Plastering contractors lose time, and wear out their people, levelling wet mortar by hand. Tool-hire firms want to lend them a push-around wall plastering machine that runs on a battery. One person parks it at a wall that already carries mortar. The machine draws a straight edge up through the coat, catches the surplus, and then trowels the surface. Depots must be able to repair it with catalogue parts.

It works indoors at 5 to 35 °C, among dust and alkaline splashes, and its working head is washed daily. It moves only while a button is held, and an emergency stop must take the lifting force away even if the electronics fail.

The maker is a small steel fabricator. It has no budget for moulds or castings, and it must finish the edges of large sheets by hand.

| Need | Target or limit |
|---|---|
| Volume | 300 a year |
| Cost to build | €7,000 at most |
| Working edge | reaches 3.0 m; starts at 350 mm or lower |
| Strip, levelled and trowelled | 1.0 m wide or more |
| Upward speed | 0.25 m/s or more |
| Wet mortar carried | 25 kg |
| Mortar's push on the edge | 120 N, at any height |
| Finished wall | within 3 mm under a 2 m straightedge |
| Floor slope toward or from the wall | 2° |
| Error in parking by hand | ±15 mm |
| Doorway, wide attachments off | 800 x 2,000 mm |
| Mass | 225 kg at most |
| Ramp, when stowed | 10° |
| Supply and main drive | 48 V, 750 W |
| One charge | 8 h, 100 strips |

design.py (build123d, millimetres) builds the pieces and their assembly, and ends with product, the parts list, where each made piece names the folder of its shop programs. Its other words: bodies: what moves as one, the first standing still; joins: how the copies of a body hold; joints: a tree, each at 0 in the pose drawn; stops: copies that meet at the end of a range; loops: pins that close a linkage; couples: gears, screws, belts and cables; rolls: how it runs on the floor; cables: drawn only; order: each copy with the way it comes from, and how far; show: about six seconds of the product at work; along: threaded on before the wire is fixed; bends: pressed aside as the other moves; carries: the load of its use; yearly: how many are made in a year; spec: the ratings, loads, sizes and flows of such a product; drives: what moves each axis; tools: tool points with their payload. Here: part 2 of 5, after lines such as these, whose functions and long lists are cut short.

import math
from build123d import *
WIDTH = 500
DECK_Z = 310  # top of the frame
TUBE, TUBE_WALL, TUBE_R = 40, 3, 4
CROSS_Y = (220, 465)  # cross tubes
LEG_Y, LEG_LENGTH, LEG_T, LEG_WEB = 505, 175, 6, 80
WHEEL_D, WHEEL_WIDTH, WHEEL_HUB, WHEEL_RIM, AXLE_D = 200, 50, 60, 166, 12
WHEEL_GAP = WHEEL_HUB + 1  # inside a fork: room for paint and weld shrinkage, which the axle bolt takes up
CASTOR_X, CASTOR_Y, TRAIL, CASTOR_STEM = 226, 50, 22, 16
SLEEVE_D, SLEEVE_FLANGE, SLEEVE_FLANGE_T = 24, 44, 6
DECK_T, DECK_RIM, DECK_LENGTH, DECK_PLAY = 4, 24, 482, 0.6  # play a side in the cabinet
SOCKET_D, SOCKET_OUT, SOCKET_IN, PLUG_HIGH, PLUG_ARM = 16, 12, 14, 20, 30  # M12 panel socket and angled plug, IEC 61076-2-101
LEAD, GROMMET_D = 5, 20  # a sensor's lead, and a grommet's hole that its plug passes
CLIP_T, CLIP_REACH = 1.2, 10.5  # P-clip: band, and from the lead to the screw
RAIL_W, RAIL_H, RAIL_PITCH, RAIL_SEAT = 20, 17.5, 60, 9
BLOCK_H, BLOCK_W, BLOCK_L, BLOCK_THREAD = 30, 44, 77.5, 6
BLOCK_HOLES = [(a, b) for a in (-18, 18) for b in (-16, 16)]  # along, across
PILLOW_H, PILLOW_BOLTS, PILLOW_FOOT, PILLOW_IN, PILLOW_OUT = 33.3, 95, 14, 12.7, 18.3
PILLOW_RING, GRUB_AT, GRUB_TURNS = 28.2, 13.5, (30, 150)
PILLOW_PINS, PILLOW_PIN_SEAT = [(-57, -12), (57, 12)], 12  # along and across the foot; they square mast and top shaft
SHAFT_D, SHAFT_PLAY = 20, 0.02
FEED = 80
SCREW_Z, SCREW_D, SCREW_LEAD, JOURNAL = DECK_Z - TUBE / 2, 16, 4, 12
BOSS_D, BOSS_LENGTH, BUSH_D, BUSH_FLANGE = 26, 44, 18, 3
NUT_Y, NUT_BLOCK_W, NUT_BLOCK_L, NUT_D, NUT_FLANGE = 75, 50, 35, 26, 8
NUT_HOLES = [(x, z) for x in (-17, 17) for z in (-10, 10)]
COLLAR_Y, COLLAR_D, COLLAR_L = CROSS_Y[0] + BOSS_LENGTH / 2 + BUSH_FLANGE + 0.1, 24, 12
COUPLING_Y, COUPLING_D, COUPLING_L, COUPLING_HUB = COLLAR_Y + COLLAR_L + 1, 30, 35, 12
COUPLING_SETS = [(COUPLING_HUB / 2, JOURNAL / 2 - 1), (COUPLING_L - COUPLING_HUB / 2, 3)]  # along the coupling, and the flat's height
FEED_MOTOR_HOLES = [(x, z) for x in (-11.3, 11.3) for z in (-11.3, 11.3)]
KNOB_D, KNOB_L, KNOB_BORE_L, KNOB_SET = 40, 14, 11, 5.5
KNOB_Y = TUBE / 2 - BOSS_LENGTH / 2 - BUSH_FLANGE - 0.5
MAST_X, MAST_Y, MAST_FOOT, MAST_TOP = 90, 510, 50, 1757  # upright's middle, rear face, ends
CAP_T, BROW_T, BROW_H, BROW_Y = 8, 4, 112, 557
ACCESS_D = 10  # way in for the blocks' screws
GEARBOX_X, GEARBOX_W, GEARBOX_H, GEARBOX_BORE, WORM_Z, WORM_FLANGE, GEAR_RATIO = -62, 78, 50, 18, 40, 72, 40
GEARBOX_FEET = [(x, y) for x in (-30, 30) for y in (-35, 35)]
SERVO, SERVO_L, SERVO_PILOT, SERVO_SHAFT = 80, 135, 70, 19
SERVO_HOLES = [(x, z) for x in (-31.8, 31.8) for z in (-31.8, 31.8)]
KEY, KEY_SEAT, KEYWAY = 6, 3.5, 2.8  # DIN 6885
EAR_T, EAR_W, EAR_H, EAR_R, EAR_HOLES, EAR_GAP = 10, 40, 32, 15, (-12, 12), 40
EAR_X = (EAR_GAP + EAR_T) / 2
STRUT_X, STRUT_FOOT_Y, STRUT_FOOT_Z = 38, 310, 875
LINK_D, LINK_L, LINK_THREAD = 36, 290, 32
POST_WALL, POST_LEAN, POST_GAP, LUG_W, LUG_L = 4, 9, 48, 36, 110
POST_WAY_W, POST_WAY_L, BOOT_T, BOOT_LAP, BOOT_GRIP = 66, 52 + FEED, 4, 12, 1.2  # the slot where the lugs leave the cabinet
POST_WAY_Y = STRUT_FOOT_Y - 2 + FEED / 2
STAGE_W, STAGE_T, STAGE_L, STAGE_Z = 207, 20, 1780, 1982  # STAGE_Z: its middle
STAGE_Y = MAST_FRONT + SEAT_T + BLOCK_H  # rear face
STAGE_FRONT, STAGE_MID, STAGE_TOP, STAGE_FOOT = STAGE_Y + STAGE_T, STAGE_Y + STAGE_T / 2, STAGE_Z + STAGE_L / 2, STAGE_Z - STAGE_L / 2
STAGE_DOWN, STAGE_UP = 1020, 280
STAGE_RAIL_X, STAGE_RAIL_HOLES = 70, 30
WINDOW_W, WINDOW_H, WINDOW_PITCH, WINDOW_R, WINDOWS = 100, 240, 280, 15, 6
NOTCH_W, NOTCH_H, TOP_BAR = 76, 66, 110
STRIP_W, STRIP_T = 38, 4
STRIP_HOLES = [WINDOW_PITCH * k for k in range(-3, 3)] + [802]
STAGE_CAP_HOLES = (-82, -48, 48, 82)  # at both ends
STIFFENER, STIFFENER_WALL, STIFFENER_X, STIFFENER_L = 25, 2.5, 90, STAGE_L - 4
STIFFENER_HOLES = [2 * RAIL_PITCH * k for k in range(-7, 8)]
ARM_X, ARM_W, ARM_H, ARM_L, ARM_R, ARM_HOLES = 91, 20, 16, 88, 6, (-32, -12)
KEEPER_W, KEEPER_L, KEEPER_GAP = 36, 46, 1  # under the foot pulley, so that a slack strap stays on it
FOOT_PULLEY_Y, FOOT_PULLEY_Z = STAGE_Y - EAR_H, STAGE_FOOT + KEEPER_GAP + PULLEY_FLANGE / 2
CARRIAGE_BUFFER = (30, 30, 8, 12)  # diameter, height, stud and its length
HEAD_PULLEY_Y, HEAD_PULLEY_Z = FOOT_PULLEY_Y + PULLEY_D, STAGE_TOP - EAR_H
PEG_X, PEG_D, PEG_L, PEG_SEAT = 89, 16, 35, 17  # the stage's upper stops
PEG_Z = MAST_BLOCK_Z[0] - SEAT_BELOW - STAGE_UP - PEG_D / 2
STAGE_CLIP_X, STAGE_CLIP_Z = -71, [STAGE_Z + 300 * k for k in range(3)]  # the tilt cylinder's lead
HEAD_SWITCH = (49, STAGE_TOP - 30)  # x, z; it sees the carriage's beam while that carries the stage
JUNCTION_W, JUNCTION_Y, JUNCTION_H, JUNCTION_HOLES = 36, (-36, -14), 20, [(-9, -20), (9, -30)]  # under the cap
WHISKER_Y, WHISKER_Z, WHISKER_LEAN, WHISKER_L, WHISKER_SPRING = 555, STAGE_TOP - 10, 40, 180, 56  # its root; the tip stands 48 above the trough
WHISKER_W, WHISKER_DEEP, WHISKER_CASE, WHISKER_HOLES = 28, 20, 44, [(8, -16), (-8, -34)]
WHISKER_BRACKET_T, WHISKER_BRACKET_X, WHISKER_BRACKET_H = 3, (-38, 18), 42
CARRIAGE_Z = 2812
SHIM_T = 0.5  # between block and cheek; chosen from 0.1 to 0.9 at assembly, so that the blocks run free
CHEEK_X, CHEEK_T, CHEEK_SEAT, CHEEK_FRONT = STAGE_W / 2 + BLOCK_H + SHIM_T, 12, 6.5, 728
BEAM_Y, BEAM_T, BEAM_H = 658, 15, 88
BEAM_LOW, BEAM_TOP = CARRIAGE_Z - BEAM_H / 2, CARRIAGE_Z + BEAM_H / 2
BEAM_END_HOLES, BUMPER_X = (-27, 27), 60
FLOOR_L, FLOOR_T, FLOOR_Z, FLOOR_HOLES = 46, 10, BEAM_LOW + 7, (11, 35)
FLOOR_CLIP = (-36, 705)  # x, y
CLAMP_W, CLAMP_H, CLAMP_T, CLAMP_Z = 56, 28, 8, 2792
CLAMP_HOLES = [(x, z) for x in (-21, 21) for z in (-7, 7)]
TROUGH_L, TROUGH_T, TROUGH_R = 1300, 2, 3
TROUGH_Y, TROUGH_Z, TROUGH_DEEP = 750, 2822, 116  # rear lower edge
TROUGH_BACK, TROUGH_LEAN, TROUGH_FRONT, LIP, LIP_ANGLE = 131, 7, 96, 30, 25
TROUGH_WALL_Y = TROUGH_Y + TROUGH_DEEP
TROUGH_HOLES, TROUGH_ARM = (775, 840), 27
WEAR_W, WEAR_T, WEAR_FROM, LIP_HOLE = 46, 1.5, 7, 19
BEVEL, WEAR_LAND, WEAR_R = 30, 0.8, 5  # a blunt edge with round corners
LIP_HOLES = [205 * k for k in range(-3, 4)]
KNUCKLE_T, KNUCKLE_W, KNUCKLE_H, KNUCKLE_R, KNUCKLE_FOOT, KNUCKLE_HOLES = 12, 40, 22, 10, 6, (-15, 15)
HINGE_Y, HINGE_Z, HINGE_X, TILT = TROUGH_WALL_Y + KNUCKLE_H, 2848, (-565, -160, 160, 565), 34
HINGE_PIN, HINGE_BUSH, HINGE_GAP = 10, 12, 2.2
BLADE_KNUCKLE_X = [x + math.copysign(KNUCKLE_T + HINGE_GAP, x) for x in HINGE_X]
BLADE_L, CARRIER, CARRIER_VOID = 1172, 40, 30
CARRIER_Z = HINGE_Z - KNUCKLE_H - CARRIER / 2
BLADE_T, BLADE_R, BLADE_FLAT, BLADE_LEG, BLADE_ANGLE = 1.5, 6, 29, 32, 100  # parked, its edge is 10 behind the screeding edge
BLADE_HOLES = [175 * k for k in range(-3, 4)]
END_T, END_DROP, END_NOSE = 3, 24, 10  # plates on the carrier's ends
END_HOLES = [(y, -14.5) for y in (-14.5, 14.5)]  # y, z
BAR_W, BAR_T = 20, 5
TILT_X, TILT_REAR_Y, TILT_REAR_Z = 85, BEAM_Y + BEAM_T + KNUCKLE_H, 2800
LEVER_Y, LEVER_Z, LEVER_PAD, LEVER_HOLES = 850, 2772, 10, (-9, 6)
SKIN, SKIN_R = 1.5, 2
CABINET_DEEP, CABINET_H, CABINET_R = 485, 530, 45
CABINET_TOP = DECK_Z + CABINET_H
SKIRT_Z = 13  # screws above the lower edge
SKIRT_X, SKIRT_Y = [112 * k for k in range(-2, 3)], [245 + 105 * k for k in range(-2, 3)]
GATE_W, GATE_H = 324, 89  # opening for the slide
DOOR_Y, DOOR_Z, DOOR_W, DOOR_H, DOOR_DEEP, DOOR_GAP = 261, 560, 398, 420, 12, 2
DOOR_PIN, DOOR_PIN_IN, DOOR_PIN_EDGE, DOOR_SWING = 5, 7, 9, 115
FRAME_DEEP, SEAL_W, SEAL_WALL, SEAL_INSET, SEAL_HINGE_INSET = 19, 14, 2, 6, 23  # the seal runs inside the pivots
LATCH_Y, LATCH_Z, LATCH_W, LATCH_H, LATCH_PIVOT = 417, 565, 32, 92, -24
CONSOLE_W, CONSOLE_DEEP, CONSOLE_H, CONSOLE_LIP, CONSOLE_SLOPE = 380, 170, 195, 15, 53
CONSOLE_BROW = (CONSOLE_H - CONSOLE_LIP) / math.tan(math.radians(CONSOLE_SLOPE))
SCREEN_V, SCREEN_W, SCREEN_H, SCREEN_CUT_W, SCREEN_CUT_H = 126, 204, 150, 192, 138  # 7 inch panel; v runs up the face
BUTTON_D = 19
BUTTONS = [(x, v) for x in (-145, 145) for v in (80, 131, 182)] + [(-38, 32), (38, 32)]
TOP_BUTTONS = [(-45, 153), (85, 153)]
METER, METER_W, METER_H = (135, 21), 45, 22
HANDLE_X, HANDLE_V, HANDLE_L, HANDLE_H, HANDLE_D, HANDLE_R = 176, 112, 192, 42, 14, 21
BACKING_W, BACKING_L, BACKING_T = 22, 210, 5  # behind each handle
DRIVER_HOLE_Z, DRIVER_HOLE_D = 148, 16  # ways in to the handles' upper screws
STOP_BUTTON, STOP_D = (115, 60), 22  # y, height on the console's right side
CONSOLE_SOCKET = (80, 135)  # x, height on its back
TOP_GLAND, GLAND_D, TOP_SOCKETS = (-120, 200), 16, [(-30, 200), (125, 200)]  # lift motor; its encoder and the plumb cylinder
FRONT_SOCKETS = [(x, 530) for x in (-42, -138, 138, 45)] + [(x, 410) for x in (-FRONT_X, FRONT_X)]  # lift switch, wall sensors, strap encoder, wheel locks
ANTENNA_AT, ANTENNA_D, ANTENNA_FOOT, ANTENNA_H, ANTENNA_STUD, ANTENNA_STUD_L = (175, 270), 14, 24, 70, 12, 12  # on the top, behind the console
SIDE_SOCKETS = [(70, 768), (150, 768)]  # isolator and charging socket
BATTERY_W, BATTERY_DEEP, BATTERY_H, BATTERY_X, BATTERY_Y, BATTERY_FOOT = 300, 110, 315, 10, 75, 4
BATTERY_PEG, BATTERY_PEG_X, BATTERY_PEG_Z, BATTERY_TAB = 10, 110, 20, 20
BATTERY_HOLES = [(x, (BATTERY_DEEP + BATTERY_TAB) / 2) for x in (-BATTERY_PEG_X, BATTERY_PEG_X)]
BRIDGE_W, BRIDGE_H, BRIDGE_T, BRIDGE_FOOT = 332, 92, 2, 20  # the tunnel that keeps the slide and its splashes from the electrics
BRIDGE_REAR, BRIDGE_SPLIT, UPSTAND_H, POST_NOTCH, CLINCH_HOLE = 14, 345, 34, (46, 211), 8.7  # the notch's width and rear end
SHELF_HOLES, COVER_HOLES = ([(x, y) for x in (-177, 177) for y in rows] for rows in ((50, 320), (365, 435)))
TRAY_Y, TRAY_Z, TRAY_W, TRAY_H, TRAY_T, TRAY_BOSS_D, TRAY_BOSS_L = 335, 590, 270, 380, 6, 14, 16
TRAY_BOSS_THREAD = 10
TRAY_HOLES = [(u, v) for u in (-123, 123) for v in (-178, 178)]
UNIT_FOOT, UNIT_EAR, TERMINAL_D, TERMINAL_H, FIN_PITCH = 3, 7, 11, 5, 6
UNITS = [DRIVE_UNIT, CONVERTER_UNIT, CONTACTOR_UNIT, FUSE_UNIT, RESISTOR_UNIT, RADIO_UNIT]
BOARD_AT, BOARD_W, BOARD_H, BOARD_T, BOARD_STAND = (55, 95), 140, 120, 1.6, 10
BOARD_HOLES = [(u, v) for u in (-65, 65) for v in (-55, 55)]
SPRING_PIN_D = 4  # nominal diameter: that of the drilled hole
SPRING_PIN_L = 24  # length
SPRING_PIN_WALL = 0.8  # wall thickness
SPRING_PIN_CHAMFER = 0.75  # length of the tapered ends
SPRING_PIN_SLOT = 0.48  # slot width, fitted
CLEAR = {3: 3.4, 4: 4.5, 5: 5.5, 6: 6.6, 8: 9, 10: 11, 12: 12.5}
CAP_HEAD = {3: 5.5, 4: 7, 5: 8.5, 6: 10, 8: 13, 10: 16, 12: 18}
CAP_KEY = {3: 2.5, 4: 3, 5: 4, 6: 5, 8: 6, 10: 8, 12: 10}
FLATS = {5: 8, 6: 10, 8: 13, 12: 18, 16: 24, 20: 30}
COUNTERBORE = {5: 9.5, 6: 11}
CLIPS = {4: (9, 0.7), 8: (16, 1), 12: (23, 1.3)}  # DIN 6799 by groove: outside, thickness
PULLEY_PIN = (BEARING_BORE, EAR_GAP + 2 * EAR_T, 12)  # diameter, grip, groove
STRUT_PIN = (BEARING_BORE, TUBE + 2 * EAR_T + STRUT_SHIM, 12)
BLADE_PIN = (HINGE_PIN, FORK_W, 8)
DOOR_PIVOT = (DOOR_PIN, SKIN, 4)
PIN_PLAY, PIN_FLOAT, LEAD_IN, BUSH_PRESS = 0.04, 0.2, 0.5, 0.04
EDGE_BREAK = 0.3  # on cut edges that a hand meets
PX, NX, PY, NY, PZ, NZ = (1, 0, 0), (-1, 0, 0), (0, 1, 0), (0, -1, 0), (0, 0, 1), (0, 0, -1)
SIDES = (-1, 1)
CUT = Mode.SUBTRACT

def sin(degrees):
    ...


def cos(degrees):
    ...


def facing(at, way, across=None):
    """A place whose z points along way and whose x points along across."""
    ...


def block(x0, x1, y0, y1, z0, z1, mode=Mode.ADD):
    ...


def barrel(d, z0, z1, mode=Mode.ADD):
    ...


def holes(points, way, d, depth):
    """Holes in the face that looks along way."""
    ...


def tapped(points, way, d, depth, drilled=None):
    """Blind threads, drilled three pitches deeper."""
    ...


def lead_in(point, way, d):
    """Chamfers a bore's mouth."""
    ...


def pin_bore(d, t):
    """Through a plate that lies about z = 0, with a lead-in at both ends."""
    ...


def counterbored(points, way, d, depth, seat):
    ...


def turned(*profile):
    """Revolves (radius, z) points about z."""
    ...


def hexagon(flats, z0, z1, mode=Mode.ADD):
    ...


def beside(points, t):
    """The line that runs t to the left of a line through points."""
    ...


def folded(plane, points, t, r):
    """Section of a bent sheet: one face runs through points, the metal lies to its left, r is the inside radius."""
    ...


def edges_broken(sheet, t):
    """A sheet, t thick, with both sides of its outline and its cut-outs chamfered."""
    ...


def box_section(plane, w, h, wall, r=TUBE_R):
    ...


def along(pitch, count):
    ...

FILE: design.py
def pin_sizes(d, grip, groove):
    """Radius, head's radius and height, the groove's two flanks and the tip of a headed pin."""
    start = grip + PIN_FLOAT
    return (d - PIN_PLAY) / 2, d / 2 + (2.5 if d > 5 else 1.5), 3 if d > 5 else 2, start, start + CLIPS[groove][1] + 0.1, start + CLIPS[groove][1] + (3 if d > 5 else 3.5)


def headed_pin(d, grip, groove):
    """Origin under the head; an E-clip holds it."""
    r, head, high, start, stop, tip = pin_sizes(d, grip, groove)
    with BuildPart() as pin:
        turned((0, -high), (head, -high), (head, 0), (r, 0), (r, start), (groove / 2, start), (groove / 2, stop), (r, stop), (r, tip - 0.5), (r - 0.5, tip), (0, tip))
    return pin.part


def make_pulley_pin():
    return headed_pin(*PULLEY_PIN)


def make_strut_pin():
    return headed_pin(*STRUT_PIN)


def make_hinge_pin():
    return headed_pin(*BLADE_PIN)


def make_door_pin():
    return headed_pin(*DOOR_PIVOT)


def make_strut_link():
    """M20 x 1.5 at both ends."""
    r = LINK_D / 2
    with BuildPart() as link:
        turned((0, 0), (r - 1, 0), (r, 1), (r, LINK_L - 1), (r - 1, LINK_L), (0, LINK_L))
        tapped([(0, 0, 0)], NZ, 20, LINK_THREAD)
        tapped([(0, 0, LINK_L)], PZ, 20, LINK_THREAD)
    return link.part


# ---------------------------------------------------------------- stage

def make_stage_plate():
    """Origin in the middle of its rear face, which looks along +z; y runs up the stage."""
    top, rail_holes = STAGE_L / 2, along(RAIL_PITCH, STAGE_RAIL_HOLES)
    with BuildPart() as plate:
        with BuildSketch():
            Rectangle(STAGE_W, STAGE_L)
            for y in along(WINDOW_PITCH, WINDOWS):
                low, high = y - WINDOW_H / 2, min(y + WINDOW_H / 2, top - TOP_BAR)
                with Locations((0, (low + high) / 2)):
                    RectangleRounded(WINDOW_W, high - low, WINDOW_R, mode=CUT)
            with Locations((0, top)):  # the head pulley hangs in here
                RectangleRounded(NOTCH_W, 2 * NOTCH_H, 5, mode=CUT)
        extrude(amount=-STAGE_T)
        tapped([(s * STAGE_RAIL_X, y, 0) for s in SIDES for y in rail_holes], PZ, 5, 13)
        tapped([(0, y, 0) for y in STRIP_HOLES], PZ, 4, 10)
        holes([(s * PEG_X, PEG_Z - STAGE_Z, 0) for s in SIDES], PZ, 6, STAGE_T)
        holes([(HEAD_SWITCH[0], HEAD_SWITCH[1] - STAGE_Z, 0)], PZ, CLEAR[12], STAGE_T)
        holes([(s * EAR_X, FOOT_PULLEY_Z + e - STAGE_Z, 0) for s in SIDES for e in EAR_HOLES], PZ, CLEAR[6], STAGE_T)
        for s in SIDES:
            tapped([(s * STAGE_W / 2, y, -STAGE_T / 2) for y in rail_holes], (s, 0, 0), 5, 13)
            tapped([(x, s * top, -STAGE_T / 2) for x in STAGE_CAP_HOLES], (0, s, 0), 6, 14)
        tapped([(s * STIFFENER_X, y, -STAGE_T) for s in SIDES for y in STIFFENER_HOLES], NZ, 5, 11)
        tapped([(STAGE_CLIP_X + CLIP_REACH, z - STAGE_Z, -STAGE_T) for z in STAGE_CLIP_Z], NZ, 3, 6)
    return plate.part


def make_stage_stiffener():
    """Origin in the middle of the face that lies on the stage."""
    with BuildPart() as tube:
        extrude(box_section(Plane.XZ.shift_origin((0, 0, STIFFENER / 2)), STIFFENER, STIFFENER, STIFFENER_WALL, STIFFENER_WALL + 1), STIFFENER_L / 2, both=True)
        chamfer(tube.faces().filter_by(Axis.Y).edges(), EDGE_BREAK)
        holes([(0, y, STIFFENER) for y in STIFFENER_HOLES], PZ, ACCESS_D, STIFFENER_WALL)
        for y in STIFFENER_HOLES:
            lead_in((0, y, STIFFENER), PZ, ACCESS_D)
        holes([(0, y, 0) for y in STIFFENER_HOLES], NZ, CLEAR[5], STIFFENER_WALL)
    return tube.part


def make_stage_foot():
    """Origin on the stage's rear lower edge. It carries the carriage's buffers; the tab at the rear keeps the strap on its pulley."""
    half, buffer_y = STAGE_W / 2, BEAM_Y + BEAM_T / 2 - STAGE_Y
    front = buffer_y + CARRIAGE_BUFFER[0] / 2 + 1.5
    with BuildPart() as foot:
        with BuildSketch() as outline:
            Polygon((0, -KEEPER_L), (KEEPER_W / 2, -KEEPER_L), (KEEPER_W / 2, 0), (half, 0), (half, STAGE_T), (BUMPER_X + 12, front), (0, front), align=None)
            mirror(about=Plane.YZ)
            fillet(outline.vertices().filter_by(lambda v: abs(v.X) > 1), 4)
        extrude(amount=-CAP_T)
        holes([(x, STAGE_T / 2, 0) for x in STAGE_CAP_HOLES], PZ, CLEAR[6], CAP_T)
        holes([(s * BUMPER_X, buffer_y, 0) for s in SIDES], PZ, CARRIAGE_BUFFER[2], CAP_T)
    return foot.part


def make_strap_strip():
    """Keeps the strap and the cord out of the stage's windows. Origin at the stage's middle."""
    with BuildPart() as strip:
        block(-STRIP_W / 2, STRIP_W / 2, STRIP_HOLES[0] - 8, STRIP_HOLES[-1] + 10, 0, STRIP_T)
        with Locations([(0, y, STRIP_T) for y in STRIP_HOLES]):
            CounterSinkHole(CLEAR[4] / 2, 4.6, counter_sink_angle=90)
    return strip.part


def make_stage_cap():
    """Origin on the stage's rear upper edge. Tabs at the rear carry the landing arms and the whisker switch."""
    half, tab, front = STAGE_W / 2, -42, BEAM_Y + BEAM_T + 4 - STAGE_Y
    with BuildPart() as cap:
        with BuildSketch() as outline:
            Polygon((0, tab), (15, tab), (15, -4), (ARM_X - 12, -4), (ARM_X - 12, tab), (half, tab), (half, front), (0, front), align=None)
            mirror(about=Plane.YZ)
            fillet(outline.vertices().filter_by(lambda v: abs(v.X) > 1), 4)
        extrude(amount=CAP_T)
        holes([(x, STAGE_T / 2, CAP_T) for x in STAGE_CAP_HOLES] + [(s * ARM_X, y, CAP_T) for s in SIDES for y in ARM_HOLES], PZ, CLEAR[6], CAP_T)
        holes([(s * EAR_X, HEAD_PULLEY_Y + e - STAGE_Y, CAP_T) for s in SIDES for e in EAR_HOLES], PZ, CLEAR[6], CAP_T)
        holes([(x, y, CAP_T) for x, y in JUNCTION_HOLES], PZ, 4, CAP_T)
    return cap.part


def make_whisker_bracket():
    """Origin on the stage's rear upper edge. It lies under the cap, and holds the switch at a slant on its hanging leg."""
    t, (left, right), face = WHISKER_BRACKET_T, WHISKER_BRACKET_X, WHISKER_Y + WHISKER_DEEP / 2 - STAGE_Y
    with BuildPart() as bracket:
        extrude(folded(Plane.YZ.offset(left), [(JUNCTION_Y[1], 0), (face, 0), (face, -WHISKER_BRACKET_H)], t, t), right - left, dir=PX)
        holes([(x, y, 0) for x, y in JUNCTION_HOLES], PZ, CLEAR[4], t)
        holes([(u * cos(WHISKER_LEAN) + v * sin(WHISKER_LEAN), face, WHISKER_Z - STAGE_TOP + v * cos(WHISKER_LEAN) - u * sin(WHISKER_LEAN)) for u, v in WHISKER_HOLES], NY, 4, t)
    return bracket.part


def make_landing_arm():
    """Origin at its root, on the upper face."""
    with BuildPart() as arm:
        block(-ARM_W / 2, ARM_W / 2, -ARM_L, 0, -ARM_H, 0)
        fillet(arm.edges().filter_by(Axis.X).group_by(Axis.Y)[0], ARM_R)
        holes([(0, y, 0) for y in ARM_HOLES], PZ, CLEAR[6], ARM_H)
    return arm.part


def make_stop_peg():
    r = PEG_D / 2
    with BuildPart() as peg:
        turned((0, 0), (r, 0), (r, PEG_L - 0.5), (r - 0.5, PEG_L), (0, PEG_L))
        counterbored([(0, 0, PEG_L)], PZ, 6, PEG_L, PEG_SEAT)
    return peg.part


# ---------------------------------------------------------------- carriage and head

def cheek(side):
    """Origin on the block's face. Its arm carries the trough."""
    rear, front, tip = -BLOCK_W / 2 - 1, CHEEK_FRONT - STAGE_MID, TROUGH_WALL_Y - 4 - STAGE_MID
    seat, beam = TROUGH_Z - CARRIAGE_Z, BEAM_Y - STAGE_MID
    with BuildPart() as plate:
        with BuildSketch(Plane.YZ) as outline:
            Polygon((rear, -BEAM_H / 2), (front, -BEAM_H / 2), (front + 16, seat - TROUGH_ARM), (tip, seat - TROUGH_ARM), (tip, seat), (front, seat), (front, BEAM_H / 2), (rear, BEAM_H / 2), align=None)
            fillet(outline.vertices(), 3)
        extrude(amount=side * CHEEK_T)
        outer, way = side * CHEEK_T, (side, 0, 0)
        counterbored([(outer, b, a) for a, b in BLOCK_HOLES] + [(outer, beam + BEAM_T + y, FLOOR_Z - CARRIAGE_Z) for y in FLOOR_HOLES], way, 5, CHEEK_T, CHEEK_SEAT)
        counterbored([(outer, beam + BEAM_T / 2, z) for z in BEAM_END_HOLES], way, 6, CHEEK_T, CHEEK_SEAT)
        tapped([(outer / 2, y - STAGE_MID, seat) for y in TROUGH_HOLES], PZ, 6, 12)
    return plate.part


def make_left_cheek():
    return cheek(-1)


def make_right_cheek():
    return cheek(1)


def make_block_shim():
    with BuildPart() as shim:
        with BuildSketch():
            RectangleRounded(50, BLOCK_W, 2)
            with Locations(BLOCK_HOLES):
                Circle(CLEAR[5] / 2, mode=CUT)
        extrude(amount=SHIM_T)
    return shim.part


def make_carriage_beam():
    """Origin in the middle of its rear face."""
    with BuildPart() as beam:
        block(-CHEEK_X, CHEEK_X, 0, BEAM_T, -BEAM_H / 2, BEAM_H / 2)
        holes([(x, BEAM_T, CLAMP_Z + z - CARRIAGE_Z) for x, z in CLAMP_HOLES], PY, CLEAR[6], BEAM_T)
        holes([(TILT_X, BEAM_T, TILT_REAR_Z + z - CARRIAGE_Z) for z in KNUCKLE_HOLES], PY, 5, BEAM_T)
        tapped([(s * BUMPER_X, BEAM_T / 2, BEAM_H / 2) for s in SIDES], PZ, 6, 12)
        for s in SIDES:
            tapped([(s * CHEEK_X, BEAM_T / 2, z) for z in BEAM_END_HOLES], (s, 0, 0), 6, 13)
    return beam.part


def make_carriage_floor():
    """Origin in the middle of its rear edge."""
    with BuildPart() as floor:
        block(-CHEEK_X, CHEEK_X, 0, FLOOR_L, -FLOOR_T / 2, FLOOR_T / 2)
        for s in SIDES:
            tapped([(s * CHEEK_X, y, 0) for y in FLOOR_HOLES], (s, 0, 0), 5, 12)
        holes([(FLOOR_CLIP[0] - CLIP_REACH, FLOOR_CLIP[1] - BEAM_Y - BEAM_T, -FLOOR_T / 2)], NZ, 3, FLOOR_T)
    return floor.part


def make_strap_clamp():
    with BuildPart() as clamp:
        with BuildSketch():
            RectangleRounded(CLAMP_W, CLAMP_H, 3)
        extrude(amount=CLAMP_T)
        holes([(x, z, CLAMP_T) for x, z in CLAMP_HOLES], PZ, 6, CLAMP_T)
    return clamp.part


def lip_plane():
    """On the lip's upper face, y toward its edge; about the trough's rear lower edge."""
    root = beside([(TROUGH_DEEP, 0), (TROUGH_DEEP, TROUGH_FRONT), (TROUGH_DEEP + cos(LIP_ANGLE), TROUGH_FRONT + sin(LIP_ANGLE))], TROUGH_T)[1]
    return Plane((0, *root), PX, (0, -sin(LIP_ANGLE), cos(LIP_ANGLE)))


def trough_sheet():
    outside = [(-TROUGH_BACK * sin(TROUGH_LEAN), TROUGH_BACK * cos(TROUGH_LEAN)), (0, 0), (TROUGH_DEEP, 0), (TROUGH_DEEP, TROUGH_FRONT),
               (TROUGH_DEEP + LIP * cos(LIP_ANGLE), TROUGH_FRONT + LIP * sin(LIP_ANGLE))]
    lip = lip_plane()
    with BuildPart() as trough:
        extrude(folded(Plane.YZ, outside, TROUGH_T, TROUGH_R), TROUGH_L / 2, both=True)
        holes([(s * (CHEEK_X + CHEEK_T / 2), y - TROUGH_Y, TROUGH_T) for s in SIDES for y in TROUGH_HOLES], PZ, CLEAR[6], TROUGH_T)
        holes([(x, TROUGH_DEEP, HINGE_Z + z - TROUGH_Z) for x in HINGE_X for z in KNUCKLE_HOLES], PY, CLEAR[5], TROUGH_T)
        holes([lip.from_local_coords((x, LIP_HOLE, 0)) for x in LIP_HOLES], tuple(lip.z_dir), CLEAR[5], TROUGH_T)
    return trough.part


def make_trough():
    return edges_broken(trough_sheet(), TROUGH_T)


def make_trough_end():
    """Welded in flush with the trough's end. Origin on the trough's rear lower edge; x runs toward the wall. The wear strip comes off over its sloping top."""
    inside = beside([(-TROUGH_BACK * sin(TROUGH_LEAN), TROUGH_BACK * cos(TROUGH_LEAN)), (0, 0), (TROUGH_DEEP, 0), (TROUGH_DEEP, TROUGH_FRONT)], TROUGH_T)
    with BuildPart() as end:
        with BuildSketch() as outline:
            Polygon(*inside, align=None)
            fillet(outline.vertices().group_by(Axis.Y)[0], TROUGH_R + 0.5)  # clears the trough's bends
        extrude(amount=TROUGH_T)
    return edges_broken(end.part, TROUGH_T)


def make_wear_strip():
    """The 1300 screeding edge; slots take up its wear."""
    edge = WEAR_FROM + WEAR_W
    with BuildPart() as strip:
        with BuildSketch() as outline:
            with Locations((0, WEAR_FROM + WEAR_W / 2)):
                Rectangle(TROUGH_L, WEAR_W)
            fillet(outline.vertices().group_by(Axis.Y)[-1], WEAR_R)
            with Locations([(x, LIP_HOLE - 2) for x in LIP_HOLES]):
                SlotCenterToCenter(4, CLEAR[5], rotation=90, mode=CUT)
        extrude(amount=WEAR_T)
        with BuildSketch(Plane.YZ):
            Polygon((edge, WEAR_LAND), (edge, WEAR_T), (edge - (WEAR_T - WEAR_LAND) / math.tan(math.radians(BEVEL)), WEAR_T), align=None)
        extrude(amount=TROUGH_L / 2, both=True, mode=CUT)
    return strip.part


def make_knuckle():
    """Origin in the middle of the bore; its foot lies toward -y."""
    with BuildPart() as knuckle:
        with BuildSketch():
            Circle(KNUCKLE_R)
            Rectangle(2 * KNUCKLE_R, KNUCKLE_H, align=(Align.CENTER, Align.MAX))
            with Locations((0, KNUCKLE_FOOT / 2 - KNUCKLE_H)):
                Rectangle(KNUCKLE_W, KNUCKLE_FOOT)
        extrude(amount=KNUCKLE_T / 2, both=True)
        pin_bore(HINGE_BUSH, KNUCKLE_T)
        holes([(u, -KNUCKLE_H, 0) for u in KNUCKLE_HOLES], NY, CLEAR[5], KNUCKLE_FOOT)
    return knuckle.part


def carrier_section():
    """Outside and void of the extrusion; its solid corners take the knuckles' screws."""
    def octagon(half, corner):
        return [(a * u, b * v) for a, b in ((1, 1), (-1, 1), (-1, -1), (1, -1)) for u, v in [(half, half - corner), (half - corner, half)][::a * b]]
    return octagon(CARRIER / 2, 0.8), octagon(CARRIER_VOID / 2, 9)


def make_blade_carrier():
    outside, void = carrier_section()
    wall = CARRIER / 2 - CARRIER_VOID / 2
    with BuildPart() as carrier:
        with BuildSketch(Plane.YZ):
            Polygon(*outside, align=None)
            Polygon(*void, align=None, mode=CUT)
        extrude(amount=BLADE_L / 2, both=True)
        tapped([(x, y, CARRIER / 2) for x in BLADE_KNUCKLE_X for y in KNUCKLE_HOLES], PZ, 5, 7.5, 9.5)
        holes([(x, 0, -CARRIER / 2) for x in BLADE_HOLES], NZ, 5, 2 * wall)
        holes([(TILT_X, -CARRIER / 2, z) for z in LEVER_HOLES], NY, 5, 2 * wall + 1)
        for s in SIDES:
            tapped([(s * BLADE_L / 2, y, z) for y, z in END_HOLES], (s, 0, 0), 4, 9)
    return carrier.part


def make_carrier_end():
    """Shuts the extrusion, and guards the blade's corner. Origin on the carrier's axis; x runs toward the wall."""
    half = CARRIER / 2
    with BuildPart() as end:
        with BuildSketch() as outline:
            Polygon((-half, half), (-half, -half), (0, -half - END_DROP), (END_NOSE, -half - END_DROP), (half, -half), (half, half), align=None)
            fillet(outline.vertices(), 2)
        extrude(amount=END_T)
        holes([(y, z, END_T) for y, z in END_HOLES], PZ, CLEAR[4], END_T)
    return end.part


def make_finishing_blade():
    """Origin on the carrier's underside."""
    heel = -BAR_W / 2
    with BuildPart() as blade:
        knee = heel + BLADE_FLAT
        extrude(folded(Plane.YZ, [(knee + BLADE_LEG * cos(BLADE_ANGLE), -BLADE_LEG * sin(BLADE_ANGLE)), (knee, 0), (heel, 0)], BLADE_T, BLADE_R), BLADE_L / 2, both=True)
        holes([(x, 0, 0) for x in BLADE_HOLES], PZ, CLEAR[5], BLADE_T)
    return blade.part


def make_clamp_bar():
    with BuildPart() as bar:
        with BuildSketch():
            Rectangle(BLADE_L, BAR_W)
        extrude(amount=BAR_T)
        holes([(x, 0, BAR_T) for x in BLADE_HOLES], PZ, CLEAR[5], BAR_T)
    return bar.part


def make_tilt_lever():
    """Origin in the middle of the bore."""
    face, middle = HINGE_Y - CARRIER / 2 - LEVER_Y, CARRIER_Z - LEVER_Z
    with BuildPart() as lever:
        with BuildSketch():
            Circle(KNUCKLE_R)
            Polygon((KNUCKLE_R * cos(45), -KNUCKLE_R * sin(45)), (face, 6), (face, middle + 13), (face - LEVER_PAD, middle + 13), (face - LEVER_PAD, middle - 15), (-KNUCKLE_R * cos(45), KNUCKLE_R * sin(45)), align=None)
        extrude(amount=KNUCKLE_T / 2, both=True)
        pin_bore(HINGE_BUSH, KNUCKLE_T)
        holes([(face, middle + z, 0) for z in LEVER_HOLES], PX, CLEAR[5], LEVER_PAD)
    return lever.part


# ---------------------------------------------------------------- cabinet and console

def cabinet_sheet():
    """Both sides and the top. Origin in the middle of the lower rear edge."""
    half = WIDTH / 2
    with BuildPart() as wrap:
        extrude(folded(Plane.XZ, [(half, 0), (half, CABINET_H), (-half, CABINET_H), (-half, 0)], SKIN, CABINET_R - SKIN), CABINET_DEEP, dir=PY)
        with BuildSketch(Plane.YZ.offset(-half)):
            with Locations((DOOR_Y, DOOR_Z - DECK_Z)):
                Rectangle(DOOR_W + 2 * DOOR_GAP, DOOR_H + 2 * DOOR_GAP)
        extrude(amount=SKIN, mode=CUT)
        with BuildSketch(Plane.XY.offset(CABINET_H)):
            with Locations((0, CONSOLE_DEEP / 2)):  # into the console
                RectangleRounded(CONSOLE_W - 12, CONSOLE_DEEP - 30, 5)
            with Locations((STRUT_X, POST_WAY_Y)):
                RectangleRounded(POST_WAY_W, POST_WAY_L, 4)
        extrude(amount=-SKIN, mode=CUT)
        holes([(*TOP_GLAND, CABINET_H)], PZ, GLAND_D + 0.2, SKIN)
        holes([(*ANTENNA_AT, CABINET_H)], PZ, CLEAR[ANTENNA_STUD], SKIN)
        holes([(x, y, CABINET_H) for x, y in TOP_SOCKETS], PZ, SOCKET_D + 0.2, SKIN)
        holes([(half, y, z - DECK_Z) for y, z in SIDE_SOCKETS], PX, STOP_D + 0.3, SKIN)
        for s in SIDES:
            holes([(s * half, y, SKIRT_Z) for y in SKIRT_Y], (s, 0, 0), CLEAR[4], SKIN)
    return wrap.part


def make_cabinet_wrap():
    return edges_broken(cabinet_sheet(), SKIN)


def make_post_boot():
    """Grips the post's lugs and slides with them, so that the slot in the cabinet's top stays shut. Origin on the top, under the strut's pin."""
    with BuildPart() as boot:
        with BuildSketch():
            with Locations((0, POST_WAY_Y - FEED / 2 - STRUT_FOOT_Y)):
                RectangleRounded(POST_WAY_W + 2 * BOOT_LAP, POST_WAY_L + FEED + 2 * BOOT_LAP, 8)
            with Locations([(s * (TUBE + EAR_T) / 2, (CABINET_TOP + BOOT_T / 2 - STRUT_FOOT_Z) * math.tan(math.radians(POST_LEAN))) for s in SIDES]):
                Rectangle(EAR_T - BOOT_GRIP, LUG_W / cos(POST_LEAN) - BOOT_GRIP, mode=CUT)
        extrude(amount=BOOT_T)
    return boot.part


def end_panel():
    with BuildSketch() as outline:
        Rectangle(WIDTH - 2 * SKIN, CABINET_H - SKIN, align=(Align.CENTER, Align.MIN))
        fillet(outline.vertices().group_by(Axis.Y)[-1], CABINET_R - SKIN)
    return outline.sketch


def rear_sheet():
    with BuildPart() as panel:
        extrude(end_panel(), SKIN)
        holes([(x, SKIRT_Z, SKIN) for x in SKIRT_X], PZ, CLEAR[4], SKIN)
    return panel.part


def make_rear_panel():
    return edges_broken(rear_sheet(), SKIN)


def make_front_panel():
    with BuildPart() as panel:
        extrude(end_panel(), SKIN)
        with BuildSketch():
            RectangleRounded(GATE_W, 2 * GATE_H, 10)
            with Locations([(x, z - DECK_Z) for x, z in FRONT_SOCKETS]):
                Circle(SOCKET_D / 2 + 0.1)
        extrude(amount=SKIN, mode=CUT)
    return panel.part

def tray(wide, high, deep):
    """A floor on z = 0 with four rims. Their corners are welded shut; the welds are left out."""
    w, h, relief, gap = wide / 2, high / 2, SKIN + SKIN_R + 0.5, SKIN + 0.3
    extrude(folded(Plane.XZ, [(-w, deep), (-w, 0), (w, 0), (w, deep)], SKIN, SKIN_R), h - relief, both=True)
    extrude(folded(Plane.YZ, [(-h, deep), (-h, 0), (h, 0), (h, deep)], SKIN, SKIN_R), w - relief, both=True)
    for s in SIDES:
        block(s * (w - SKIN), s * w, gap - h, h - gap, relief, deep)
        block(gap - w, w - gap, s * (h - SKIN), s * h, relief, deep)


def seal_line(inset, mode=Mode.ADD):
    """The door's seal, so far inside its outer edge; x runs toward the hinge."""
    with Locations(((SEAL_INSET - SEAL_HINGE_INSET) / 2, 0)):
        RectangleRounded(DOOR_W + 2 * (DOOR_GAP - inset) - SEAL_INSET - SEAL_HINGE_INSET, DOOR_H + 2 * (DOOR_GAP - SEAL_INSET - inset), SEAL_W + 6 - inset, mode=mode)


def make_door_frame():
    """Its rims are welded round the opening. Origin in the middle of its back; z runs outward, y up."""
    rim = DOOR_GAP + SKIN
    with BuildPart() as frame:
        tray(DOOR_W + 2 * rim, DOOR_H + 2 * rim, FRAME_DEEP)
        with BuildSketch():
            seal_line(SEAL_W + 1)
        extrude(amount=SKIN, mode=CUT)
        for s in SIDES:
            holes([(DOOR_W / 2 - DOOR_PIN_EDGE, s * (DOOR_H / 2 + rim), FRAME_DEEP + SKIN - DOOR_PIN_IN)], (0, s, 0), DOOR_PIN, SKIN)
    return frame.part


def make_door():
    """Origin in the middle of its face; z runs inward, y up."""
    with BuildPart() as door:
        tray(DOOR_W, DOOR_H, DOOR_DEEP)
        with BuildSketch():
            with Locations((LATCH_Y - DOOR_Y, LATCH_Z - DOOR_Z)):
                RectangleRounded(LATCH_W - 6, LATCH_H - 8, 4)
        extrude(amount=SKIN, mode=CUT)
        for s in SIDES:
            holes([(DOOR_PIN_EDGE - DOOR_W / 2, s * DOOR_H / 2, DOOR_PIN_IN)], (0, s, 0), DOOR_PIN + 0.2, SKIN)
    return door.part


CONSOLE_OUTLINE = [(CONSOLE_DEEP, CONSOLE_H), (CONSOLE_BROW, CONSOLE_H), (0, CONSOLE_LIP), (0, 0)]
CONSOLE_FACE = Plane((0, 0, CONSOLE_LIP), PX, (0, -sin(CONSOLE_SLOPE), cos(CONSOLE_SLOPE)))


def console_sheet():
    """Lip, face and brow. Origin in the middle of its lower rear edge."""
    with BuildPart() as console:
        extrude(folded(Plane.YZ, CONSOLE_OUTLINE, SKIN, SKIN_R), CONSOLE_W / 2, both=True)
        with BuildSketch(CONSOLE_FACE):
            with Locations((0, SCREEN_V)):
                Rectangle(SCREEN_CUT_W, SCREEN_CUT_H)
            with Locations(METER):
                Rectangle(METER_W, METER_H)
            with Locations(BUTTONS):
                Circle(BUTTON_D / 2 + 0.1)
            with Locations([(s * HANDLE_X, HANDLE_V + e * HANDLE_L / 2) for s in SIDES for e in SIDES]):
                Circle(CLEAR[6] / 2)
        extrude(amount=-SKIN, mode=CUT)
        holes([(x, y, CONSOLE_H) for x, y in TOP_BUTTONS], PZ, BUTTON_D + 0.2, SKIN)
    return console.part


def make_console():
    return edges_broken(console_sheet(), SKIN)


def make_console_shell():
    """The console's sides and back."""
    half = CONSOLE_W / 2
    with BuildPart() as shell:
        extrude(folded(Plane.XY, [(half, 0), (half, CONSOLE_DEEP), (-half, CONSOLE_DEEP), (-half, 0)], SKIN, SKIN_R), CONSOLE_H, dir=PZ)
        with BuildSketch(Plane.YZ) as outline:
            Polygon(*beside(CONSOLE_OUTLINE, SKIN), (CONSOLE_DEEP, 0), align=None)
            fillet(outline.vertices().filter_by(lambda v: v.Y > 1 and v.X < CONSOLE_DEEP - 1), SKIN_R)
        extrude(amount=CONSOLE_W, both=True, mode=Mode.INTERSECT)
        holes([(half, *STOP_BUTTON)], PX, STOP_D + 0.3, SKIN)
        holes([(CONSOLE_SOCKET[0], CONSOLE_DEEP, CONSOLE_SOCKET[1])], PY, SOCKET_D + 0.2, SKIN)
        holes([(s * HANDLE_X, CONSOLE_DEEP, DRIVER_HOLE_Z) for s in SIDES], PY, DRIVER_HOLE_D, SKIN)
    return shell.part


def make_handle():
    """Stands on z = 0, along y."""
    with BuildPart() as handle:
        with BuildLine(Plane.YZ) as path:
            FilletPolyline((-HANDLE_L / 2, 0), (-HANDLE_L / 2, HANDLE_H), (HANDLE_L / 2, HANDLE_H), (HANDLE_L / 2, 0), radius=HANDLE_R)
        with BuildSketch():
            with Locations((0, -HANDLE_L / 2)):
                Circle(HANDLE_D / 2)
        sweep(path=path.line)
        tapped([(0, s * HANDLE_L / 2, 0) for s in SIDES], NZ, 6, 12)
    return handle.part


def make_handle_backing():
    with BuildPart() as backing:
        with BuildSketch():
            Rectangle(BACKING_W, BACKING_L)
        extrude(amount=BACKING_T)
        holes([(0, s * HANDLE_L / 2, BACKING_T) for s in SIDES], PZ, CLEAR[6], BACKING_T)
    return backing.part


def tunnel(start, end, screws):
    """A hat section over the slide, on the deck; y counts from the frame's rear face."""
    half, t = BRIDGE_W / 2, BRIDGE_T
    top = [(half + BRIDGE_FOOT, t), (half, t), (half, BRIDGE_H), (-half, BRIDGE_H), (-half, t), (-half - BRIDGE_FOOT, t)]
    extrude(folded(Plane.XZ.offset(-start), top, t, t), end - start, dir=PY)
    holes([(x, y, t) for x, y in screws], PZ, CLEAR[4], t)


def make_battery_shelf():
    """The tunnel's rear part. The battery's pegs sit in its upstand, and the strut's post runs in its notch."""
    t, start = BRIDGE_T, BRIDGE_REAR + 2 * BRIDGE_T + 2
    with BuildPart() as shelf:
        tunnel(start, BRIDGE_SPLIT - 0.5, SHELF_HOLES)
        extrude(folded(Plane.YZ, [(BRIDGE_REAR, BRIDGE_H + UPSTAND_H), (BRIDGE_REAR, BRIDGE_H - t), (TUBE, BRIDGE_H - t)], t, t), BATTERY_W / 2, both=True)
        block(STRUT_X - POST_NOTCH[0] / 2, STRUT_X + POST_NOTCH[0] / 2, POST_NOTCH[1], BRIDGE_SPLIT, 0, BRIDGE_H, CUT)
        holes([(BATTERY_X + x, BATTERY_Y + y, BRIDGE_H) for x, y in BATTERY_HOLES], PZ, CLINCH_HOLE, t)
        holes([(BATTERY_X + s * BATTERY_PEG_X, BRIDGE_REAR, BRIDGE_H + BATTERY_PEG_Z) for s in SIDES], NY, BATTERY_PEG + 1, t)
    return shelf.part


def make_slide_cover():
    """It comes out through the doorway, for greasing the blocks and setting the end switches."""
    with BuildPart() as cover:
        tunnel(BRIDGE_SPLIT, DECK_LENGTH, COVER_HOLES)
    return cover.part


def unit_screws(unit):
    u, v, _, high, *_ = unit
    return [(u, v + s * (high / 2 + UNIT_EAR)) for s in SIDES]


def make_electrical_plate():
    with BuildPart() as plate:
        with BuildSketch():
            RectangleRounded(TRAY_W, TRAY_H, 5)
        extrude(amount=TRAY_T)
        holes([(u, v, TRAY_T) for u, v in TRAY_HOLES], PZ, CLEAR[5], TRAY_T)
        holes([(u, v, TRAY_T) for unit in UNITS for u, v in unit_screws(unit)], PZ, 4, TRAY_T)
        holes([(BOARD_AT[0] + u, BOARD_AT[1] + v, TRAY_T) for u, v in BOARD_HOLES], PZ, 3, TRAY_T)
    return plate.part


def make_plate_boss():
    r = TRAY_BOSS_D / 2
    with BuildPart() as boss:
        turned((0, 0), (r, 0), (r, TRAY_BOSS_L - 0.5), (r - 0.5, TRAY_BOSS_L), (0, TRAY_BOSS_L))
        tapped([(0, 0, TRAY_BOSS_L)], PZ, 5, TRAY_BOSS_THREAD)
    return boss.part


def make_controller_board():
    with BuildPart() as board:
        with BuildSketch():
            Rectangle(BOARD_W, BOARD_H)
            with Locations(BOARD_HOLES):
                Circle(1.6, mode=CUT)
        extrude(amount=BOARD_T)
    return board.part


# ---------------------------------------------------------------- bought: fasteners

def shank(d, length):
    turned((0, 0), (d / 2, 0), (d / 2, 0.5 - length), (d / 2 - 0.5, -length), (0, -length))


def make_cap_screw(d, length):
    """ISO 4762."""
    r = CAP_HEAD[d] / 2
    with BuildPart() as screw:
        shank(d, length)
        turned((0, 0), (r, 0), (r, 0.9 * d), (0.9 * r, d), (0, d))
        hexagon(CAP_KEY[d], 0.45 * d, d, CUT)
    return screw.part


def make_button_screw(d, length):
    """ISO 7380."""
    head, high, key = {3: (5.7, 1.65, 2), 4: (7.6, 2.2, 2.5), 5: (9.5, 2.75, 3), 6: (10.5, 3.3, 4)}[d]
    with BuildPart() as screw:
        shank(d, length)
        with BuildSketch(Plane.XZ):
            with BuildLine():
                Polyline((0.21 * head, high), (0, high), (0, 0), (head / 2, 0), (head / 2, 0.15 * high))
                RadiusArc((head / 2, 0.15 * high), (0.21 * head, high), -0.55 * head)
            make_face()
        revolve(axis=Axis.Z)
        hexagon(key, 0.4 * high, high, CUT)
    return screw.part


def make_countersunk_screw():
    """ISO 10642 M4 x 12."""
    with BuildPart() as screw:
        shank(4, 12)
        turned((0, 0), (4.48, 0), (2, -2.48), (0, -2.48))
        hexagon(2.5, -1.8, 0, CUT)
    return screw.part


def make_hex_bolt():
    """ISO 4017 M8 x 16."""
    with BuildPart() as bolt:
        shank(8, 16)
        hexagon(FLATS[8], 0, 5.3)
    return bolt.part


def make_set_screw(d, length):
    """ISO 4026."""
    with BuildPart() as screw:
        shank(d, length)
        hexagon(d / 2, -0.6 * d, 0, CUT)
    return screw.part


def make_lock_nut(d):
    """ISO 7040."""
    high, insert = {5: (4.7, 6.2), 6: (5.2, 7), 8: (6.8, 9.2), 12: (10.8, 14.4), 16: (14.8, 19.6)}[d]
    with BuildPart() as nut:
        hexagon(FLATS[d], 0, high)
        turned((0, high), (0.47 * FLATS[d], high), (0.4 * FLATS[d], insert), (0, insert))
        barrel(d, 0, insert, CUT)
    return nut.part


def make_nut(d, flats, high):
    with BuildPart() as nut:
        hexagon(flats, 0, high)
        barrel(d, 0, high, CUT)
    return nut.part


def make_ring(bore, outside, high):
    """Washers, shims and spacers."""
    with BuildPart() as ring:
        barrel(outside, 0, high)
        barrel(bore, 0, high, CUT)
    return ring.part


def make_e_clip(groove):
    """DIN 6799."""
    outside, t = CLIPS[groove]
    with BuildPart() as clip:
        add(make_ring(groove, outside, t))
        block(0, outside, -0.42 * groove, 0.42 * groove, 0, t, CUT)
    return clip.part


def make_dowel(d, length):
    """ISO 2338."""
    with BuildPart() as dowel:
        barrel(d, 0, length)
        chamfer(dowel.edges().filter_by(GeomType.CIRCLE), 0.4)
    return dowel.part


def make_spring_pin_pin():
    with BuildPart() as pin:
        with Locations((0, 0, -SPRING_PIN_L / 2)):
            Cylinder(SPRING_PIN_D / 2, SPRING_PIN_L)
            chamfer(pin.edges().filter_by(GeomType.CIRCLE), SPRING_PIN_CHAMFER, 0.5 * SPRING_PIN_WALL)
            Cylinder(SPRING_PIN_D / 2 - SPRING_PIN_WALL, SPRING_PIN_L, mode=Mode.SUBTRACT)
        with Locations((0, -SPRING_PIN_D / 2, -SPRING_PIN_L / 2)):
            Box(SPRING_PIN_SLOT, SPRING_PIN_D, SPRING_PIN_L, mode=Mode.SUBTRACT)
    return pin.part


def make_clinch_nut():
    with BuildPart() as nut:
        turned((3, -0.9), (CLINCH_HOLE / 2, -0.9), (CLINCH_HOLE / 2, 0), (5.5, 0), (5.5, 4), (3, 4))
    return nut.part


def make_lead_clip():
    """The lead runs along y; the screw lies toward +x."""
    r = LEAD / 2 + CLIP_T
    with BuildPart() as clip:
        with BuildSketch(Plane.XZ):
            Rectangle(CLIP_REACH + 5, 2 * CLIP_T, align=Align.MIN)
            with Locations((0, r)):
                Circle(r)
                Circle(LEAD / 2, mode=CUT)
        extrude(amount=5, both=True)
        holes([(CLIP_REACH, 0, 2 * CLIP_T)], PZ, 4.4, 2 * CLIP_T)
    return clip.part


def make_key(length):
    """DIN 6885 A, along x."""
    with BuildPart() as key:
        with BuildSketch():
            SlotOverall(length, KEY)
        extrude(amount=KEY)
    return key.part


def make_standoff():
    with BuildPart() as standoff:
        hexagon(5.5, 0, BOARD_STAND)
        barrel(3, -6, 0)
        holes([(0, 0, BOARD_STAND)], PZ, 3, 7)
    return standoff.part


def make_flanged_bush(bore, outside, length, flange, t):
    """The flange stands on z = 0."""
    with BuildPart() as bush:
        turned((bore / 2, t), (flange / 2, t), (flange / 2, 0), (outside / 2, 0), (outside / 2, t - length), (bore / 2, t - length))
    return bush.part


def make_bumper():
    return make_rubber_buffer(15, STAGE_TOP - BEAM_TOP, 6, 10)


def make_rubber_buffer(d, high, stud, length):
    """It stands on z = 0; the stud points to -z."""
    with BuildPart() as buffer:
        turned((0, -length), (stud / 2, -length), (stud / 2, 0), (d / 2, 0), (d / 2, high - 2), (d / 2 - 2, high), (0, high))
    return buffer.part


def make_stage_buffer():
    """An M12 stop screw with a urethane tip; origin on the mast's cap."""
    tip = STAGE_TOP - ARM_H - STAGE_DOWN - MAST_TOP - CAP_T
    with BuildPart() as buffer:
        turned((0, -20), (6, -20), (6, tip - 24), (2.5, tip - 22), (2.5, tip - 10), (6, tip - 10), (6, tip - 1), (5, tip), (0, tip))
    return buffer.part


# ---------------------------------------------------------------- bought: wheels, guides and bearings

def make_wheel_centre():
    half, rim = WHEEL_WIDTH / 2 - 2, WHEEL_RIM / 2
    with BuildPart() as centre:
        turned((12.6, -28), (25, -28), (27, -2.5), (rim - 7, -2.5), (rim - 5, -half), (rim, -half), (rim, half), (rim - 5, half), (rim - 7, 2.5), (27, 2.5), (25, 28), (12.6, 28))
        with PolarLocations(rim / 2 + 9, 6):
            Box(rim - 26, 5, 34)
    return centre.part


def make_wheel_tyre():
    half = WHEEL_WIDTH / 2
    with BuildPart() as tyre:
        with BuildSketch(Plane.XZ) as section:
            Polygon((WHEEL_RIM / 2, -half), (WHEEL_D / 2, -half), (WHEEL_D / 2, half), (WHEEL_RIM / 2, half), align=None)
            fillet(section.vertices().group_by(Axis.X)[-1], 15)
        revolve(axis=Axis.Z)
    return tyre.part


def make_wheel_bearings():
    """The inner rings, their spacer and the thread guards."""
    end, bore = WHEEL_HUB / 2, AXLE_D / 2 + 0.05
    with BuildPart() as bearings:
        turned((bore, -end), (22, -end), (22, -28.1), (12.5, -28.1), (12.5, 28.1), (22, 28.1), (22, end), (bore, end))
    return bearings.part


CASTOR_SEAT = DECK_Z - TUBE - SLEEVE_FLANGE_T


def make_castor_stem():
    with BuildPart() as stem:
        turned((0, 74), (CASTOR_STEM / 2, 74), (CASTOR_STEM / 2, 0), (27, 0), (29, -2), (29, -8), (10, -8), (10, -30.2), (16, -30.2), (16, -35), (0, -35))
    return stem.part


def make_castor_fork():
    """Origin under the stem's seat."""
    axle, half = WHEEL_D / 2 - CASTOR_SEAT, WHEEL_GAP / 2
    with BuildPart() as fork:
        with BuildSketch(Plane.YZ):
            with BuildLine():
                Polyline((-TRAIL - 20, axle), (-38, -50), (-38, -18), (38, -18), (38, -50), (-TRAIL + 20, axle))
                ThreePointArc((-TRAIL + 20, axle), (-TRAIL, axle - 20), (-TRAIL - 20, axle))
            make_face()
        extrude(amount=half + LEG_T, both=True)
        block(-half, half, -60, 60, axle - 30, -30, CUT)
        barrel(54, -18, -8.1)
        barrel(20.2, -30, 0, CUT)
        holes([(half + LEG_T, -TRAIL, axle)], PX, CLEAR[AXLE_D], WHEEL_GAP + 2 * LEG_T)
    return fork.part


def rail_section(play):
    w, waist = RAIL_W / 2 + play, 7.3 + play
    with BuildSketch(Plane.YZ) as section:
        Polygon((0, -play), (w, -play), (w, 8), (waist, 10), (waist, 12), (w, 14), (w, 16.5 + play), (w - 1, RAIL_H + play), (0, RAIL_H + play), align=None)
        mirror(about=Plane.YZ)
    return section.sketch


def make_rail(length, count):
    with BuildPart() as rail:
        extrude(rail_section(0), length / 2, both=True)
        with Locations([(x, 0, RAIL_H) for x in along(RAIL_PITCH, count)]):
            CounterBoreHole(3, COUNTERBORE[5] / 2, RAIL_H - RAIL_SEAT)
    return rail.part


def make_rail_block():
    """On a rail whose seat is z = 0; end caps with double wipers."""
    with BuildPart() as carriage:
        block(-25.25, 25.25, -BLOCK_W / 2, BLOCK_W / 2, 4.6, BLOCK_H)
        block(-BLOCK_L / 2, BLOCK_L / 2, 0.7 - BLOCK_W / 2, BLOCK_W / 2 - 0.7, 4.6, BLOCK_H - 1.3)
        extrude(rail_section(0.1), BLOCK_L, both=True, mode=CUT)
        holes([(a, b, BLOCK_H) for a, b in BLOCK_HOLES], PZ, 5, BLOCK_THREAD)
    return carriage.part


def make_pillow_block():
    """UCP204 with its outer ring. Origin on the shaft, which lies along z; the foot lies toward -y."""
    hub = 31.7
    with BuildPart() as housing:
        with BuildSketch(Plane.XZ.offset(PILLOW_H)):
            RectangleRounded(127, 38, 11)
            with Locations([(s * PILLOW_BOLTS / 2, 0) for s in SIDES]):
                SlotOverall(18, 13, mode=CUT)
        extrude(amount=-PILLOW_FOOT)
        holes([(u, -PILLOW_H, v) for u, v in PILLOW_PINS], NY, SPRING_PIN_D, PILLOW_FOOT)  # drilled at its dowel marks
        with BuildSketch():
            Circle(hub)
            Polygon((-35.5, 7 - PILLOW_H), (35.5, 7 - PILLOW_H), (hub, 0), (-hub, 0), align=None)
        extrude(amount=13, both=True)
        with Locations(facing((0, 0, 0), (sin(40), cos(40), 0), PZ)):  # grease nipple
            barrel(7, 0, hub + 3)
            barrel(4.4, 0, hub + 7)
        barrel(PILLOW_RING + 0.1, -13, 13, CUT)
        for s in SIDES:
            barrel(42, s * 8, s * 13, CUT)
    return housing.part


def make_pillow_ring():
    """The inner ring; its grub screws are at the long end, +z."""
    r = PILLOW_RING / 2
    with BuildPart() as ring:
        turned((SHAFT_D / 2, -PILLOW_IN), (r, -PILLOW_IN), (r, PILLOW_OUT - 0.6), (r - 0.6, PILLOW_OUT), (SHAFT_D / 2, PILLOW_OUT))
        for a in GRUB_TURNS:
            holes([(r * cos(a), r * sin(a), GRUB_AT)], (cos(a), sin(a), 0), 6, r / 2)
    return ring.part


def make_rod_end():
    """Ball-bearing rod end M20 x 1.5. Origin in its eye; the shank points to -z."""
    with BuildPart() as rod_end:
        with Locations(facing((0, 0, 0), PX)):
            barrel(50, -9, 9)
        turned((0, -20), (9, -20), (10, -32), (10, -78), (0, -78))
        with Locations(facing((0, 0, 0), PX)):
            barrel(28.1, -10, 10, CUT)
    return rod_end.part


# ---------------------------------------------------------------- bought: drives

def make_feed_screw():
    """Tr16 x 4 with machined ends, along z from the frame's rear face."""
    shoulder, end, j = CROSS_Y[0] - BOSS_LENGTH / 2 - BUSH_FLANGE - 0.1, COUPLING_Y + COUPLING_HUB - 1, JOURNAL / 2 - 0.015
    with BuildPart() as screw:
        turned((0, KNOB_Y - KNOB_BORE_L + 1), (j, KNOB_Y - KNOB_BORE_L + 1), (j, 50), (SCREW_D / 2, 52), (SCREW_D / 2, shoulder), (j, shoulder), (j, end), (0, end))
        holes([(0, -j, COLLAR_Y + COLLAR_L / 2)], NY, SPRING_PIN_D, JOURNAL)
        block(-j, j, COUPLING_SETS[0][1], j, COUPLING_Y, end, CUT)  # flat for the coupling
    return screw.part


def make_feed_coupling():
    """Oldham coupling, along z from the screw's side. Its hubs and sliding disc are drawn as one."""
    far = COUPLING_L - COUPLING_HUB
    with BuildPart() as coupling:
        barrel(COUPLING_D, 0, COUPLING_HUB)
        barrel(COUPLING_D - 1, COUPLING_HUB, far)
        barrel(COUPLING_D, far, COUPLING_L)
        barrel(JOURNAL, 0, far, CUT)
        barrel(8, far, COUPLING_L, CUT)
        holes([(0, COUPLING_D / 2, z) for z, _ in COUPLING_SETS], PY, 5, COUPLING_D / 2)
    return coupling.part


def make_feed_nut():
    """Its flange stands on z = 0."""
    with BuildPart() as nut:
        with BuildSketch():
            Circle(25)
            Rectangle(50, 34, mode=Mode.INTERSECT)
        extrude(amount=NUT_FLANGE)
        barrel(NUT_D, 0, -28)
        barrel(SCREW_D + 0.1, NUT_FLANGE, -28, CUT)
        holes([(x, y, NUT_FLANGE) for x, y in NUT_HOLES], PZ, CLEAR[5], NUT_FLANGE)
    return nut.part


def make_feed_motor():
    with BuildPart() as motor:
        turned((0, -131), (19, -131), (19, -117), (21, -117), (21, -2), (19, 0), (12.5, 0), (12.5, 2.5), (4.05, 2.5), (4.05, -10), (0, -10))
        holes([(x, y, 0) for x, y in FEED_MOTOR_HOLES], PZ, 4, 8)
    return motor.part


def make_feed_motor_shaft():
    with BuildPart() as shaft:
        barrel(7.98, -9.9, 22)
        block(-4, 4, 3, 4, 6, 22, CUT)
    return shaft.part


def make_gearbox():
    """Worm gearbox 040. Origin on the output, which lies along x; the motor's flange looks along -y."""
    half, side = GEARBOX_W / 2, GEARBOX_W / 2 - 3.5
    with BuildPart() as case:
        with BuildSketch(Plane.YZ):
            with Locations((0, 10)):
                RectangleRounded(2 * GEARBOX_H, 120, 8)
        extrude(amount=side, both=True)
        for s in SIDES:  # ribbed sides
            with BuildSketch(Plane.YZ.offset(s * side)):
                with Locations((0, 10)):
                    RectangleRounded(90, 110, 5)
                Circle(36, mode=CUT)
                with PolarLocations(0, 4):
                    Rectangle(130, 4, mode=CUT)
                with GridLocations(70, 70, 2, 2):
                    Circle(11, mode=CUT)
            extrude(amount=-s * 6, mode=CUT)
            holes([(s * side, y, z) for y in (-35, 35) for z in (-35, 35)], (s, 0, 0), 6.5, 12)
            holes([(s * side, 0, 0)], (s, 0, 0), 46, 2)  # lip seal
        with Locations(facing((0, 0, WORM_Z), NY)):
            barrel(56, GEARBOX_H - 5, WORM_FLANGE - 10)
            block(-SERVO / 2, SERVO / 2, -SERVO / 2, SERVO / 2, WORM_FLANGE - 10, WORM_FLANGE)
            barrel(SERVO_PILOT + 0.05, WORM_FLANGE - 4, WORM_FLANGE, CUT)
            barrel(28.2, -30, WORM_FLANGE, CUT)
            barrel(36.2, 29.9, 42.1, CUT)  # the worm's thrust bearing
        holes([(half, 0, 0)], PX, 30.2, GEARBOX_W)
        holes([(9.2, 0, 0)], PX, 53, 18.4)  # room for the worm wheel
        holes([(x, -WORM_FLANGE, WORM_Z + z) for x, z in SERVO_HOLES], NY, 6, 10)
        holes([(x, y, -GEARBOX_H) for x, y in GEARBOX_FEET], NZ, 6, 11)
    return case.part


def make_gearbox_output():
    with BuildPart() as output:
        barrel(30, -GEARBOX_W / 2, GEARBOX_W / 2)
        barrel(51, -9, 9)  # worm wheel
        barrel(GEARBOX_BORE, -GEARBOX_W / 2, GEARBOX_W / 2, CUT)
        block(-KEY / 2, KEY / 2, 0, GEARBOX_BORE / 2 + KEYWAY, -GEARBOX_W / 2, GEARBOX_W / 2, CUT)
    return output.part


def make_gearbox_worm():
    """Origin on the motor's face, z into the gearbox."""
    with BuildPart() as worm:
        barrel(28, 6, WORM_FLANGE + 29.9)
        barrel(36, WORM_FLANGE - 42, WORM_FLANGE - 30)
        barrel(SERVO_SHAFT, 6, 38, CUT)
        block(-KEY / 2, KEY / 2, 0, SERVO_SHAFT / 2 + KEYWAY, 6, 38, CUT)
    return worm.part
